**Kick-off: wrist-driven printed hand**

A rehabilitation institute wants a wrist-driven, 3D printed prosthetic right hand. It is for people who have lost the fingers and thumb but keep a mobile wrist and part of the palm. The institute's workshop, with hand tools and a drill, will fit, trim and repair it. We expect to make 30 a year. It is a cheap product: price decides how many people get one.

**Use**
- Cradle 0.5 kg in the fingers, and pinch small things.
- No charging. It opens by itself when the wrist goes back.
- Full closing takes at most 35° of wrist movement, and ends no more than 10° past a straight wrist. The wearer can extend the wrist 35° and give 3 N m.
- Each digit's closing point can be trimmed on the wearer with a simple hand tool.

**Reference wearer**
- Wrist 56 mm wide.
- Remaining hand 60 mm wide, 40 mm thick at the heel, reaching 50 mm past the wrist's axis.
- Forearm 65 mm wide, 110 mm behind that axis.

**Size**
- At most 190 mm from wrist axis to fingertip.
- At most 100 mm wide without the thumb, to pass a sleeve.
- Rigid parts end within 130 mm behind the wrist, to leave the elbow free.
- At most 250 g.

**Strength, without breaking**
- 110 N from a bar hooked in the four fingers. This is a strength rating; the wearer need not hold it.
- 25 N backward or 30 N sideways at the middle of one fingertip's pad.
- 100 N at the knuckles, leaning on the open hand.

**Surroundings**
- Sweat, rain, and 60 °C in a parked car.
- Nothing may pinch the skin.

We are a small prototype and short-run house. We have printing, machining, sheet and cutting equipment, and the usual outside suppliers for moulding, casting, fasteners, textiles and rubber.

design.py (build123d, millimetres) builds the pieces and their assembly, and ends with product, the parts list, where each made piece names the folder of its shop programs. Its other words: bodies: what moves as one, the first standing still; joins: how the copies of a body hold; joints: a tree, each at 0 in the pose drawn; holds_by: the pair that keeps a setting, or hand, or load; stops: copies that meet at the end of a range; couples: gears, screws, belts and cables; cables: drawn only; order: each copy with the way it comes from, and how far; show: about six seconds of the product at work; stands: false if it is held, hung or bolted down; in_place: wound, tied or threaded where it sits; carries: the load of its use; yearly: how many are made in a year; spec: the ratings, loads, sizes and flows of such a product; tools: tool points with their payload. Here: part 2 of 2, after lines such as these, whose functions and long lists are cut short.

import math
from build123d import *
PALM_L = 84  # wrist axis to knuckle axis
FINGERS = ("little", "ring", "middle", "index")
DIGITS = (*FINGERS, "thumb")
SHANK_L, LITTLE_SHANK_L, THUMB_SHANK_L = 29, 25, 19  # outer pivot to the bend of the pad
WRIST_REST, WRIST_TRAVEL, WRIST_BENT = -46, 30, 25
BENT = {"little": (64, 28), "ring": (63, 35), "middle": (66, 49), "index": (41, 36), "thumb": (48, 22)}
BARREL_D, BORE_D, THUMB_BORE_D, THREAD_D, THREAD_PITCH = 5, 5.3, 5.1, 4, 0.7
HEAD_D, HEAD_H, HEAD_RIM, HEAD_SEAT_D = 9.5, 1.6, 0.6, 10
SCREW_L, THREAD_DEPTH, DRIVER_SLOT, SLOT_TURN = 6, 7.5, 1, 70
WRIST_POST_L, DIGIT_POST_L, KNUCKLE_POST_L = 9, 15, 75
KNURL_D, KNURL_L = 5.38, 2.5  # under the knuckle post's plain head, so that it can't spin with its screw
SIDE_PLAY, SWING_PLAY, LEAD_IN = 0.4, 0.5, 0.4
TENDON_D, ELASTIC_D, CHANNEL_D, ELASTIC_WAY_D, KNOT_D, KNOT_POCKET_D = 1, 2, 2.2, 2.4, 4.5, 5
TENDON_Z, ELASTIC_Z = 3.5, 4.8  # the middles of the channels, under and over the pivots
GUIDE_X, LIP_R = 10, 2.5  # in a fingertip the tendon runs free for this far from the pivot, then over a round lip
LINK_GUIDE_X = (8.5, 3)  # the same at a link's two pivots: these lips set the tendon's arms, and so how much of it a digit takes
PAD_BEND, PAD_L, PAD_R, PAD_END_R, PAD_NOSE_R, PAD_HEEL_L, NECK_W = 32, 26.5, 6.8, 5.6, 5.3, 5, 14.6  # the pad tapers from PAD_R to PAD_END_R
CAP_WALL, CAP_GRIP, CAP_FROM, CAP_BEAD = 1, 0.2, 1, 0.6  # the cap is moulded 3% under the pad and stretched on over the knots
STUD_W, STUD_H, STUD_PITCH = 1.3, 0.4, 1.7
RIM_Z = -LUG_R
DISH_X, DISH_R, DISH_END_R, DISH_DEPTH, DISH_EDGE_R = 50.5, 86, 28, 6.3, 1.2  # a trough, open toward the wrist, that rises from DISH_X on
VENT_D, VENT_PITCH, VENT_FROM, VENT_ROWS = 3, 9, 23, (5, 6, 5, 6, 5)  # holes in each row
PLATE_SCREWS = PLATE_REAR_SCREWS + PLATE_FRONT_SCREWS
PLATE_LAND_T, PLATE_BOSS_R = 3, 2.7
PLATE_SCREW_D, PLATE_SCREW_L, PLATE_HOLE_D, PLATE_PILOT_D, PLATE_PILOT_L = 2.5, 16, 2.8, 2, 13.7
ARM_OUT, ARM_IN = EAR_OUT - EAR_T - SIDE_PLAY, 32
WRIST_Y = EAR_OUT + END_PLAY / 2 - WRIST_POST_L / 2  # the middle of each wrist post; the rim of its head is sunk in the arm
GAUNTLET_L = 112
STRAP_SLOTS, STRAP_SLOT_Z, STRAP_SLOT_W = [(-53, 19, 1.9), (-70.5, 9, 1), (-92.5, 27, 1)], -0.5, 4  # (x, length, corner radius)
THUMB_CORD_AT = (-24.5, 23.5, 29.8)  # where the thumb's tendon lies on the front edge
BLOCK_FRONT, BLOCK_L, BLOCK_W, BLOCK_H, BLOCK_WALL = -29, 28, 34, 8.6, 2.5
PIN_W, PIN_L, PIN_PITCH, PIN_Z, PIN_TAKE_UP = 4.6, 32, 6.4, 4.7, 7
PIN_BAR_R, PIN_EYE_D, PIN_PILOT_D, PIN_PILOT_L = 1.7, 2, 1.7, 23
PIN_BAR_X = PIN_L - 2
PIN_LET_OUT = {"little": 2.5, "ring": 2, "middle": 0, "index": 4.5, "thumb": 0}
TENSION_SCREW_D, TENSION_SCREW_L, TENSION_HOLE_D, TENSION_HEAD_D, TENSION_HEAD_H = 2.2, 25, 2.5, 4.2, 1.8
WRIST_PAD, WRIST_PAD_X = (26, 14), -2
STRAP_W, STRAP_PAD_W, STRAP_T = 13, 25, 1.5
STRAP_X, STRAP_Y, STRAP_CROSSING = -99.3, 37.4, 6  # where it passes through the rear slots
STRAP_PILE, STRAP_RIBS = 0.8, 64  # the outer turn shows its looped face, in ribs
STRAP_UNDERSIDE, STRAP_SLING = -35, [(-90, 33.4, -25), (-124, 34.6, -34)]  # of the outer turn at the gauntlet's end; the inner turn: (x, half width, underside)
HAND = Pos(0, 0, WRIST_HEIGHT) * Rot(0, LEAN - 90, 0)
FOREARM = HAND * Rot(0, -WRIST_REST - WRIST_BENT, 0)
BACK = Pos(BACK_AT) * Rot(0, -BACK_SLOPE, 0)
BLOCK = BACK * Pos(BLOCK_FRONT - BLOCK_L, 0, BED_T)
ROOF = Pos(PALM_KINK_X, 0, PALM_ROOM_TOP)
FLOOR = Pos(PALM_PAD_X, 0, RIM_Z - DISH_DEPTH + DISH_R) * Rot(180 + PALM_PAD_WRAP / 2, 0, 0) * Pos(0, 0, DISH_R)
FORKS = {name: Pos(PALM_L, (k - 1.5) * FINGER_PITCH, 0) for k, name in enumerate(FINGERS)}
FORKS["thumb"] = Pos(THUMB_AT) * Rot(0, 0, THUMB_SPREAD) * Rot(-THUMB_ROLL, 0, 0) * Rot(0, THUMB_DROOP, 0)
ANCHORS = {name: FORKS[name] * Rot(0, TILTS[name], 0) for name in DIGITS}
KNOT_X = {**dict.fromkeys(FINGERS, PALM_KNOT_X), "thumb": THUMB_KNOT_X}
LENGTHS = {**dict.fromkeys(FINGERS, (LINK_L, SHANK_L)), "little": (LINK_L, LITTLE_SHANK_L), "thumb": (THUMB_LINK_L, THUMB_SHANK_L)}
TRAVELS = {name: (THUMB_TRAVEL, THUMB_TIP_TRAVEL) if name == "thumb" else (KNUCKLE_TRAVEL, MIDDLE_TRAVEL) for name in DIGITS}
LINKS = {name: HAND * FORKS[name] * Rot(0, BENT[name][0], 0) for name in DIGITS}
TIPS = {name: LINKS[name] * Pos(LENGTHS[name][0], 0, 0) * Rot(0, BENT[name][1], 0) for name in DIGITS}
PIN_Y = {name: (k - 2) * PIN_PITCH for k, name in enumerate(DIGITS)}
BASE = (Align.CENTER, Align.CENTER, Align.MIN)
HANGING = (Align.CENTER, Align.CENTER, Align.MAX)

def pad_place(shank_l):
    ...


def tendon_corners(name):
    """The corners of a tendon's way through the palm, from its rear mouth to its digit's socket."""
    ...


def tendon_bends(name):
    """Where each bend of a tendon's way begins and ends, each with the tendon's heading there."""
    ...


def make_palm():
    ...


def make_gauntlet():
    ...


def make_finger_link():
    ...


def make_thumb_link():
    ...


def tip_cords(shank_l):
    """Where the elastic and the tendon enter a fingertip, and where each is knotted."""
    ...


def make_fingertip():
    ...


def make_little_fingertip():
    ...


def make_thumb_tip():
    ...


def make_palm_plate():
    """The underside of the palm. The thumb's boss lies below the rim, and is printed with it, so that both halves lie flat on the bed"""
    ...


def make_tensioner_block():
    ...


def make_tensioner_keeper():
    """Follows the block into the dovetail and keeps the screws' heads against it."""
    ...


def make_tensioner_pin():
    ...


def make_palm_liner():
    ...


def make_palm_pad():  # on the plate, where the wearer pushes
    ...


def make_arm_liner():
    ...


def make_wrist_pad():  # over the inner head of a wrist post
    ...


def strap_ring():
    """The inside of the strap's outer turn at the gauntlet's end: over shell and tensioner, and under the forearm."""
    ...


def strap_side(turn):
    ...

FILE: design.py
def make_strap():
    """It passes under the forearm from slot to slot, then once round everything, and closes on itself."""
    ring, outer_side, inner_side = strap_ring(), strap_side("outer"), strap_side("inner")
    shares = [k / (2 * STRAP_RIBS) for k in range(2 * STRAP_RIBS)]
    ribs = [ring @ share + (ring % share).rotate(Axis.Z, -90) * (STRAP_T + STRAP_PILE * (k % 2)) for k, share in enumerate(shares)]
    with BuildPart() as outer:
        with BuildSketch(Plane.YZ.offset(-GAUNTLET_L)):
            Polygon(*ribs, align=None)
            make_face(ring, mode=Mode.SUBTRACT)
        extrude(amount=3 * STRAP_W, dir=BACK.x_axis.direction, both=True)
        extrude(outer_side, PALM_L, both=True, mode=Mode.INTERSECT)
    with BuildPart() as strap:
        for out, mode in ((STRAP_T, Mode.ADD), (0, Mode.SUBTRACT)):  # the inner turn
            for x, half, underside in STRAP_SLING:
                with BuildSketch(Plane.YZ.offset(x)):
                    Ellipse(half + out, out - underside)
            loft(ruled=True, mode=mode)
        extrude(inner_side, PALM_L, both=True, mode=Mode.INTERSECT)
        for side in (-1, 1):  # through the slots
            with Locations(Pos(STRAP_X, side * STRAP_Y, STRAP_SLOT_Z - STRAP_SLOT_W / 2)):
                Box(STRAP_W - 1, STRAP_CROSSING, STRAP_T, align=BASE)
        add(outer.part)
    return strap.part


def cap_section(out):
    """Half the section of a pad from the cap's rim on, grown by out."""
    rim_r = PAD_R - (PAD_R - PAD_END_R) * (CAP_FROM + CAP_BEAD) / PAD_L
    with BuildSketch(mode=Mode.PRIVATE) as section:
        corner = (PAD_L + out, PAD_END_R + out)
        Polygon((CAP_FROM + CAP_BEAD, 0), (corner[0], 0), corner, (CAP_FROM + CAP_BEAD, rim_r + out), align=None)
        fillet(section.vertices().sort_by_distance(corner)[0], PAD_NOSE_R + out)
    return section.sketch


def make_grip_cap():
    outside, inside = cap_section(CAP_WALL), cap_section(-CAP_GRIP)
    skin = Wire([edge for edge in outside.edges() if edge.bounding_box().min.Y > 0.1])
    studs = []
    for row in range(1, int(skin.length / STUD_PITCH)):
        share = row / int(skin.length / STUD_PITCH)
        at, along = skin @ share, skin % share
        count, lean = round(math.tau * min(at.Y, PAD_R) / STUD_PITCH), math.degrees(math.atan(-along.Y / along.X))
        studs += [Rot(360 * (k + row % 2 / 2) / count, 0, 0) * Pos(at.X, 0, at.Y) * Rot(0, lean, 45) for k in range(count)]
    with BuildPart() as stud:
        with BuildSketch(Plane.XY.offset(-STUD_H / 4)) as foot:
            Rectangle(STUD_W, STUD_W)
        loft([foot.sketch.face(), Vertex(0, 0, STUD_H)], ruled=True)
    with BuildPart() as cap:
        with BuildSketch():
            add(outside)
            with Locations(outside.vertices().sort_by(Axis.Y)[-1]):  # rolled rim
                Circle(CAP_BEAD)
            add(inside, mode=Mode.SUBTRACT)
        revolve(axis=Axis.X)
        with Locations(*studs):
            add(stud.part)
    return cap.part


def binding_head(slotted=True):
    with BuildPart() as head:
        with BuildSketch(Plane.XZ):
            with BuildLine():
                Polyline((0, HEAD_H), (0, 0), (HEAD_D / 2, 0), (HEAD_D / 2, HEAD_RIM))
                TangentArc((0, HEAD_H), (HEAD_D / 2, HEAD_RIM), tangent=(1, 0))
            make_face()
        revolve()
        if slotted:
            with Locations((0, 0, HEAD_H)):
                Box(2 * HEAD_D, DRIVER_SLOT, 2 * DRIVER_SLOT + 0.2, mode=Mode.SUBTRACT)
    return head.part


def make_binding_post(length, slotted=True):
    """While its screw is turned, a post is held by a driver in its slot, or else by a knurl under its head."""
    head = binding_head(slotted)
    with BuildPart() as post:
        Cylinder(BARREL_D / 2, length, align=HANGING)
        chamfer(post.edges().group_by(Axis.Z)[0], 0.2)
        add(head)
        if not slotted:
            Cylinder(KNURL_D / 2, KNURL_L, align=HANGING)
        with Locations((0, 0, -length)):
            Cylinder(THREAD_D / 2, THREAD_DEPTH, align=BASE, mode=Mode.SUBTRACT)
    return post.part


def make_binding_screw():
    head = binding_head()
    with BuildPart() as screw:
        Cylinder(THREAD_D / 2, SCREW_L, align=HANGING)
        chamfer(screw.edges().group_by(Axis.Z)[0], LEAD_IN)
        add(head)
    return screw.part


def make_tensioner_screw():
    r, rim = TENSION_SCREW_D / 2, (TENSION_HEAD_D / 2, TENSION_HEAD_H)
    with BuildPart() as screw:
        with BuildSketch(Plane.XZ) as section:
            Polygon((0, -TENSION_SCREW_L), (0.2, -TENSION_SCREW_L), (r, 1.8 - TENSION_SCREW_L), (r, 0), (rim[0], 0), rim, (0, rim[1]), align=None)
            fillet(section.vertices().sort_by_distance(rim)[0], 0.8)
        revolve()
        with Locations(*[Pos(0, 0, TENSION_HEAD_H) * Rot(0, 0, angle) for angle in (0, 90)]):  # cross recess
            Box(TENSION_SCREW_D, 0.5, 2, mode=Mode.SUBTRACT)
    return screw.part


def make_knot(cord_d):
    with BuildPart() as knot:  # a doubled and glued stopper knot, as a ring round its cord
        Torus((KNOT_D + cord_d) / 4, (KNOT_D - cord_d) / 4)
    return knot.part


def make_tendon_loop():
    with BuildPart() as loop:  # the tendon's end, tied through the eye of its pin
        Torus(PIN_BAR_R + TENDON_D / 2, TENDON_D / 2, rotation=(90, 0, 0))
    return loop.part


def make_plate_screw():
    with BuildPart() as screw:
        with BuildSketch(Plane.XZ):
            r = PLATE_SCREW_D / 2
            Polygon((0, -PLATE_SCREW_L), (0.1, -PLATE_SCREW_L), (r, 3 - PLATE_SCREW_L), (r, -r), (2 * r, 0), (0, 0), align=None)
        revolve()
        with Locations(Rot(0, 0, 0), Rot(0, 0, 90)):  # cross recess
            Box(2.6, 0.6, 2, mode=Mode.SUBTRACT)
    return screw.part


def post_at(pivot, length, side):
    """A post's head, or a screw's, on the +Y or -Y side of a pivot."""
    return pivot * Pos(0, side * length / 2, 0) * Rot(-90 * side, 0, 0) * Rot(0, 0, SLOT_TURN)


def knot_at(place, start, end):
    return place * Plane(end, z_dir=end - start).location


# Every tendon is tied with its digit straight, the wrist on its stop and its pin at mid-travel: the thumb's taut, the fingers' with 5 mm to spare.
# That leaves 7 mm each way for trimming; a digit whose pin is let out starts later, as the index does here.
PINS = {name: FOREARM * BLOCK * Pos(BLOCK_WALL + PIN_TAKE_UP + PIN_LET_OUT[name], y, PIN_Z) for name, y in PIN_Y.items()}
WRISTS = [(HAND * Pos(0, side * WRIST_Y, 0), -side) for side in (-1, 1)]  # (pivot, the side of the post's head)
KNUCKLES = HAND * Pos(PALM_L, 0, 0)
DIGIT_PIVOTS = [*[(TIPS[name], side) for name, side in zip(DIGITS, (-1, 1, 1, -1, -1))], (HAND * FORKS["thumb"], -1)]

if __name__ == "__main__":
    finger_link, fingertip, grip_cap = make_finger_link(), make_fingertip(), make_grip_cap()
    wrist_post, digit_post, binding_screw = make_binding_post(WRIST_POST_L), make_binding_post(DIGIT_POST_L), make_binding_screw()
    pin, tensioner_screw, plate_screw = make_tensioner_pin(), make_tensioner_screw(), make_plate_screw()
    wrist_pad = make_wrist_pad()
    tendon_loop, tendon_knot, elastic_knot = make_tendon_loop(), make_knot(TENDON_D), make_knot(ELASTIC_D)
    assembly = Compound(children=[
        FOREARM * make_gauntlet(),  # Gauntlet-1
        FOREARM * BACK * make_arm_liner(),  # Arm liner-1
        *[FOREARM * Pos(WRIST_PAD_X, side * ARM_IN, 0) * Rot(-90 * side, 0, 0) * wrist_pad for side in (-1, 1)],  # Wrist pad
        FOREARM * make_strap(),  # Strap-1
        FOREARM * BLOCK * make_tensioner_block(),  # Tensioner block-1
        FOREARM * BLOCK * make_tensioner_keeper(),  # Tensioner keeper-1
        *[PINS[name] * pin for name in DIGITS],  # Tensioner pin
        *[FOREARM * BLOCK * Pos(0, y, PIN_Z) * Rot(0, -90, 0) * tensioner_screw for y in PIN_Y.values()],  # Tensioner screw
        HAND * make_palm(),  # Palm-1
        HAND * ROOF * make_palm_liner(),  # Palm liner-1
        HAND * make_palm_plate(),  # Palm plate-1
        HAND * FLOOR * make_palm_pad(),  # Palm pad-1
        *[HAND * Pos(x, y, RIM_Z - PLATE_LAND_T) * Rot(180, 0, 0) * plate_screw for x, y in PLATE_SCREWS],  # Plate screw
        *[LINKS[name] * finger_link for name in FINGERS],  # Finger link
        TIPS["little"] * make_little_fingertip(),  # Little fingertip-1
        *[TIPS[name] * fingertip for name in FINGERS[1:]],  # Fingertip
        LINKS["thumb"] * make_thumb_link(),  # Thumb link-1
        TIPS["thumb"] * make_thumb_tip(),  # Thumb tip-1
        *[TIPS[name] * pad_place(LENGTHS[name][1]) * grip_cap for name in DIGITS],  # Grip cap
        *[post_at(pivot, DIGIT_POST_L, side) * digit_post for pivot, side in DIGIT_PIVOTS],  # Digit post
        *[post_at(pivot, DIGIT_POST_L, -side) * binding_screw for pivot, side in DIGIT_PIVOTS],  # Binding screw
        post_at(KNUCKLES, KNUCKLE_POST_L, -1) * make_binding_post(KNUCKLE_POST_L, slotted=False),  # Knuckle post-1
        post_at(KNUCKLES, KNUCKLE_POST_L, 1) * binding_screw,  # Binding screw-7
        *[post_at(pivot, WRIST_POST_L, side) * wrist_post for pivot, side in WRISTS],  # Wrist post
        *[post_at(pivot, WRIST_POST_L, -side) * binding_screw for pivot, side in WRISTS],  # Binding screw
        *[PINS[name] * Pos(PIN_BAR_X, 0, 0) * tendon_loop for name in DIGITS],  # Tendon loop
        *[knot_at(TIPS[name], *tip_cords(LENGTHS[name][1])[1]) * tendon_knot for name in DIGITS],  # Tendon knot
        *[knot_at(TIPS[name], *tip_cords(LENGTHS[name][1])[0]) * elastic_knot for name in DIGITS],  # Elastic knot
        *[HAND * ANCHORS[name] * Pos(KNOT_X[name], 0, ELASTIC_Z) * Rot(0, 90, 0) * elastic_knot for name in DIGITS],  # Elastic knot
    ])


def bore_threads(length):
    return [{"male": False, "d": THREAD_D, "pitch": THREAD_PITCH, "from": [0, 0, -length], "to": [0, 0, THREAD_DEPTH - length]}]


def cord_point(body, place, at, heading=(1, 0, 0)):
    start, ahead = (place * Pos(at)).position, (place * Pos(Vector(at) + Vector(heading).normalized())).position
    return [body, start, ahead - start]


def over_lip(body, place, x, angle):
    """Where a tendon that climbs at this angle touches the lip whose centre is at x."""
    at = Pos(x, 0, -TENDON_Z - CHANNEL_D / 2 - LIP_R) * Rot(0, -angle, 0)
    return cord_point(body, place * at, (0, 0, LIP_R + TENDON_D / 2))


def tendon(name):
    """From the eye of its tensioner pin across the wrist, through the palm and under both pivots to its knot in the pad."""
    corners, (mouth, knot) = tendon_corners(name), tip_cords(LENGTHS[name][1])[1]
    eye, entry = (PINS[name] * Pos(PIN_BAR_X + PIN_BAR_R + TENDON_D / 2, 0, 0)).position, (HAND * Pos(corners[0])).position
    over = (FOREARM * Pos(THUMB_CORD_AT)).position if name == "thumb" else (eye + entry) / 2
    rear, front = LINK_GUIDE_X[0] + LIP_R, LENGTHS[name][0] - LINK_GUIDE_X[1] - LIP_R
    inner, outer = BENT[name][0] / 2, BENT[name][1] * GUIDE_X / (GUIDE_X + LINK_GUIDE_X[1])  # how steeply it leaves the palm and the link
    (start, into), (end, out) = tendon_bends(name)[-1]
    bend, share = Edge.make_tangent_arc(start, into, end), 1 - inner / into.get_angle(out)
    return [
        *[["gauntlet", at, (over - eye).normalized()] for at in (eye, over)],
        cord_point("palm", HAND, corners[0], corners[1] - corners[0]),
        *[cord_point("palm", HAND, *point) for points in tendon_bends(name) for point in points][:-1],
        cord_point("palm", HAND, bend @ share, bend % share),
        *[over_lip(f"{name} link", LINKS[name], x, angle) for x, angle in ((rear, inner), (rear, 0), (front, 0), (front, -outer))],
        *[over_lip(f"{name} tip", TIPS[name], GUIDE_X + LIP_R, angle) for angle in (BENT[name][1] - outer, 0)],
        *[cord_point(f"{name} tip", TIPS[name], p, knot - mouth) for p in (mouth + (knot - mouth) * 0.25, knot)],
    ]


def elastic(name):
    """From its knot behind the socket over both hubs to its knot in the pad."""
    mouth, knot = tip_cords(LENGTHS[name][1])[0]
    return [
        *[cord_point("palm", HAND * ANCHORS[name], (x, 0, ELASTIC_Z)) for x in (KNOT_X[name], -0.3)],
        *[cord_point(f"{name} link", LINKS[name], (x, 0, ELASTIC_Z)) for x in (0.3, LENGTHS[name][0] - 0.3)],
        *[cord_point(f"{name} tip", TIPS[name], (x, 0, ELASTIC_Z)) for x in (0.3, mouth.X - 2)],
        *[cord_point(f"{name} tip", TIPS[name], p, knot - mouth) for p in (mouth + (knot - mouth) * 0.1, knot)],
    ]


def heading(place, *way):
    return (place * Pos(*way)).position - place.position


def put(copy, place, way, travel):
    return {"put": [copy], "from": heading(place, *way), "travel": travel}


def pinned(post, screw, pivot, side, length):
    """The steps that put a post through a pivot from one side and its screw in from the other."""
    return [put(post, pivot, (0, side, 0), length + 5), put(f"Binding screw-{screw}", pivot, (0, -side, 0), SCREW_L + 5)]


def hinge(name, on, moves, pivot, bent, travel):
    return {"name": name, "type": "hinge", "on": on, "moves": moves, "at": pivot.position, "axis": heading(pivot, 0, 1, 0), "range": [-bent, travel - bent]}


PRINTED = ("Gauntlet", "Palm", "Palm plate", "Finger link", "Fingertip", "Little fingertip", "Thumb link", "Thumb tip", "Tensioner block", "Tensioner keeper", "Tensioner pin")
NUMBER = {name: k for k, name in enumerate(DIGITS, 1)}
LINK_COPY = dict(zip(DIGITS, ("Finger link-1", "Finger link-2", "Finger link-3", "Finger link-4", "Thumb link-1")))
TIP_COPY = dict(zip(DIGITS, ("Little fingertip-1", "Fingertip-1", "Fingertip-2", "Fingertip-3", "Thumb tip-1")))
PLATE_SCREW_COPIES = [f"Plate screw-{k + 1}" for k in range(len(PLATE_SCREWS))]
TENDON_FINISH, ELASTIC_FINISH = "grey fabric", "black rubber"
FINGER_LOAD_AT = (TIPS["index"] * pad_place(SHANK_L) * Pos(PAD_L / 2, 0, 0)).position
ALUMINIUM = {"material": "aluminium 6061-T6", "finish": "aluminium"}

product = {
    "name": "Wrist-driven printed prosthetic hand",
    "yearly": 30,
    "pieces": {
        **{name: {"folder": name.lower().replace(" ", "_"), "material": "ABS", "finish": "black plastic"} for name in PRINTED},
        **{name: {"folder": name.lower().replace(" ", "_"), "material": "foam", "finish": "black foam"} for name in ("Arm liner", "Palm liner", "Palm pad", "Wrist pad")},
        "Strap": {"bought": f"hook-and-loop strap {STRAP_W} x 500, with a pad {STRAP_PAD_W} wide", "material": "fabric", "finish": "black fabric", "grams": 4.5},
        "Grip cap": {"bought": "closed gel fingertip grip, finely studded, size 3", "material": "TPE", "finish": "#302b2d rubber", "grams": 1.3},
        "Wrist post": {"bought": f"slotted binding post M4, barrel {BARREL_D} x {WRIST_POST_L}", **ALUMINIUM, "grams": 0.4, "threads": bore_threads(WRIST_POST_L)},
        "Digit post": {"bought": f"slotted binding post M4, barrel {BARREL_D} x {DIGIT_POST_L}, black", **ALUMINIUM, "finish": "black paint", "grams": 0.7, "threads": bore_threads(DIGIT_POST_L)},
        "Knuckle post": {"bought": f"binding post M4, barrel {BARREL_D} x {KNUCKLE_POST_L}, knurled under the head", **ALUMINIUM, "grams": 3.9, "threads": bore_threads(KNUCKLE_POST_L)},
        # The screws run in freely, with a drop of plastic-safe locking agent
        "Binding screw": {"bought": f"slotted binding screw M4 x {SCREW_L}", **ALUMINIUM, "grams": 0.4, "threads": [{"male": True, "d": THREAD_D, "pitch": THREAD_PITCH, "from": [0, 0, 0], "to": [0, 0, -SCREW_L]}]},
        "Tensioner screw": {"bought": f"TAPPING {TENSION_SCREW_D}x{TENSION_SCREW_L}", "finish": "stainless steel"},
        "Plate screw": {"bought": f"WOOD {PLATE_SCREW_D}x{PLATE_SCREW_L}", "finish": "stainless steel"},
        # Loops and knots are the ends of the ten cords under "cables", not parts sold on their own
        "Tendon loop": {"bought": f"braided nylon cord {TENDON_D} mm, its tied end", "material": "fabric", "finish": TENDON_FINISH, "grams": 0.01},
        "Tendon knot": {"bought": f"braided nylon cord {TENDON_D} mm, its knotted end", "material": "fabric", "finish": TENDON_FINISH, "grams": 0.02},
        "Elastic knot": {"bought": f"elastic cord {ELASTIC_D} mm, its knotted end", "material": "rubber", "finish": ELASTIC_FINISH, "grams": 0.02},
    },
    # Each slotted post is free in all its bores, and is counted with the outer member
    # The tensioner pins slide 14 mm as their screws are turned, and are counted with the gauntlet, as set
    "bodies": {
        "gauntlet": ["Gauntlet-1"],
        "palm": ["Palm-1", "Palm liner-1", "Palm plate-1", "Palm pad-1", *PLATE_SCREW_COPIES, "Knuckle post-1", "Digit post-6", "Wrist post-1", "Wrist post-2", *[f"Binding screw-{k}" for k in range(6, 10)], *[f"Elastic knot-{k}" for k in range(6, 11)]],
        **{f"{name} link": [LINK_COPY[name]] for name in DIGITS},
        **{f"{name} tip": [TIP_COPY[name], f"Grip cap-{k}", f"Digit post-{k}", f"Binding screw-{k}", f"Tendon knot-{k}", f"Elastic knot-{k}"] for name, k in NUMBER.items()},
    },
    "joins": [
        ["Arm liner-1", "Gauntlet-1", "glue"],
        ["Palm liner-1", "Palm-1", "glue"],
        ["Palm pad-1", "Palm plate-1", "glue"],
        ["Knuckle post-1", "Palm-1", "press"],  # its knurl bites in the outer lug
        *[[f"Wrist pad-{k}", "Gauntlet-1", "glue"] for k in (1, 2)],
        ["Tensioner keeper-1", "Gauntlet-1", "snap"],
        *[[f"Tendon loop-{k}", f"Tensioner pin-{k}", "linked"] for k in NUMBER.values()],  # knotted through the eye
        ["Strap-1", "Gauntlet-1", "tie"],  # threaded through two slots and shut by its own hooks
        *[[f"Grip cap-{k}", TIP_COPY[name], "press"] for name, k in NUMBER.items()],  # stretched on by hand
    ],
    "joints": [
        # The wrist opens until the bridge's lugs butt on the gauntlet, 42 mm from the pivot. It closes until the thumb presses on the side of the middle fingertip.
        {**hinge("wrist", "gauntlet", "palm", HAND, WRIST_BENT, WRIST_TRAVEL), "holds_by": "hand"},
        *[hinge(f"{name} knuckle", "palm", f"{name} link", LINKS[name], BENT[name][0], TRAVELS[name][0]) for name in DIGITS],
        *[hinge(f"{name} outer joint", f"{name} link", f"{name} tip", TIPS[name], BENT[name][1], TRAVELS[name][1]) for name in DIGITS],
    ],
    "stops": [
        {"joint": "wrist", "at": -WRIST_BENT, "between": ["Palm-1", "Gauntlet-1"]},
        *[{"joint": f"{name} knuckle", "at": end - BENT[name][0], "between": [LINK_COPY[name], "Palm-1" if name in FINGERS else "Palm plate-1"]} for name in DIGITS for end in (0, TRAVELS[name][0])],
        *[{"joint": f"{name} outer joint", "at": end - BENT[name][1], "between": [TIP_COPY[name], LINK_COPY[name]]} for name in DIGITS for end in (0, TRAVELS[name][1])],
    ],

    # At rest every digit lies straight on its stops. The stroke draws 21 mm of a finger's tendon, about what a full fist takes;
    # it draws 9.3 mm of the thumb's. As trimmed here the pinch takes 16 of the middle finger's and 9 of the thumb's; with level pins the thumb meets the index.
    # One tendon bends both joints of a digit: unhindered the knuckle leads, and what is grasped shares the bend out. The ratios are means, slack included
    "couples": [
        {"follows": f"{name} {joint}", "drive": "wrist", "ratio": bent / WRIST_BENT, "cable": True}
        for name in DIGITS for joint, bent in zip(("knuckle", "outer joint"), BENT[name])
    ],
    # Nothing is powered. 3 N m from the wearer's wrist pull each tendon with 17 N. Some 135 degrees of bends in the palm leave 9 N,
    # 4.3 mm from the open knuckle and 10 mm from the closed one, which presses each fingertip with about 1 N.
    # Each elastic is tied at 1.6 times its free length, about 2.2 N, and holds its digit open with twice the moment of its weight.
    "cables": [
        *[{"d": TENDON_D, "finish": TENDON_FINISH, "through": tendon(name)} for name in DIGITS],
        *[{"d": ELASTIC_D, "finish": ELASTIC_FINISH, "through": elastic(name)} for name in DIGITS],
    ],
    "order": [
        *[{"group": name, "steps": [
            {"put": [LINK_COPY[name]]},
            put(TIP_COPY[name], TIPS[name], (1, 0, 0), 25),
            *pinned(f"Digit post-{k}", k, *DIGIT_PIVOTS[k - 1], DIGIT_POST_L),
            {"put": [f"Tendon knot-{k}", f"Elastic knot-{k}"], "in_place": "tied"},
            put(f"Grip cap-{k}", TIPS[name] * pad_place(LENGTHS[name][1]), (1, 0, 0), PAD_L + 5),
        ]} for name, k in NUMBER.items()],
        {"group": "plate", "steps": [
            {"put": ["Palm plate-1"]},
            put("@thumb", LINKS["thumb"], (1, 0, 0), 40),
            *pinned("Digit post-6", 6, *DIGIT_PIVOTS[5], DIGIT_POST_L),
            put("Palm pad-1", HAND, (0, 0, 1), 20),
        ]},
        {"group": "hand", "steps": [
            {"put": ["Palm-1"]},
            put("Palm liner-1", HAND, (-0.3, 0, -1), 60),
            put("@plate", HAND, (0, 0, -1), 20),
            *[put(copy, HAND, (0, 0, -1), PLATE_SCREW_L + 5) for copy in PLATE_SCREW_COPIES],
            *[put(f"@{name}", LINKS[name], (1, 0, 0), 90) for name in FINGERS],
            *pinned("Knuckle post-1", 7, KNUCKLES, -1, KNUCKLE_POST_L),
        ]},
        {"group": "tensioner", "steps": [
            {"put": ["Tensioner block-1"]},
            *[put(f"Tensioner pin-{k}", PINS[name], (1, 0, 0), BLOCK_L) for name, k in NUMBER.items()],
            *[put(f"Tensioner screw-{k}", PINS[name], (-1, 0, 0), TENSION_SCREW_L + 5) for name, k in NUMBER.items()],
        ]},
        {"put": ["Gauntlet-1"]},
        *[put(copy, FOREARM * BLOCK, (-1, 0, 0), 2 * BLOCK_L) for copy in ("@tensioner", "Tensioner keeper-1")],
        put("Arm liner-1", FOREARM, (0, 0, -1), 40),
        put("@hand", HAND, (1, 0, 0), 40),
        *[step for k, (pivot, side) in enumerate(WRISTS, 1) for step in pinned(f"Wrist post-{k}", 7 + k, pivot, side, WRIST_POST_L)],
        *[put(f"Wrist pad-{k}", pivot, (0, side, 0), 10) for k, (pivot, side) in enumerate(WRISTS, 1)],
        {"put": [f"Elastic knot-{k}" for k in range(6, 11)], "in_place": "tied"},
        {"put": [f"Tendon loop-{k}" for k in NUMBER.values()], "in_place": "tied"},
        {"put": ["Strap-1"], "in_place": "threaded"},
    ],
    "show": [{"move": {"wrist": angle - WRIST_BENT}, "seconds": 1.2} for angle in (0, WRIST_TRAVEL, 0, WRIST_TRAVEL, WRIST_BENT)],
    "stands": False,  # it is worn
    "tools": [{"on": "Palm-1", "at": (HAND * Pos(65, 0, -38)).position, "payload_kg": 0.5}],
    # A rating of strength: a bar hooked in the closed fingers. There is no latch: 3 N m at the wrist hold 40 to 55 N, and a greater pull opens the hand.
    "carries": [{"on": [LINK_COPY[name] for name in FINGERS], "newtons": 110, "way": heading(HAND, 1, 0, 0)}],
    "spec": {
        "grams": 184,  # as printed, with sparse infill
        "loads": [
            {"on": TIP_COPY["index"], "newtons": 25, "way": heading(TIPS["index"], 0, 0, 1), "at": FINGER_LOAD_AT},
            {"on": TIP_COPY["index"], "newtons": 30, "way": [0, 1, 0], "at": FINGER_LOAD_AT},
            {"joint": "wrist", "newton_metres": 3},
            {"on": "Palm-1", "newtons": 100, "way": heading(HAND, 0, 0, 1), "at": (KNUCKLES * Pos(0, 0, RIM_Z)).position},  # leaning on the open hand: 8.4 N m on the wrist's stop
            {"on": "Palm plate-1", "newtons": 60, "way": heading(HAND, 0, 0, -1), "at": (HAND * Pos(DISH_X - VENT_PITCH, 0, RIM_Z - DISH_DEPTH)).position},  # the wearer's push, on one spot
            {"on": "Palm pad-1", "newtons": 200, "way": heading(HAND, 0, 0, -1)},  # and over the whole pad, to hold the hooked bar
            {"on": "Tensioner pin-3", "newtons": 80, "way": heading(PINS["middle"], 1, 0, 0), "at": (PINS["middle"] * Pos(PIN_BAR_X - PIN_BAR_R, 0, 0)).position},  # all of it on one tendon
        ],
        "work": [{"drive": "wrist", "by": "hand", "out": "middle knuckle", "travel": 79, "newtons": 85}],
    },
}
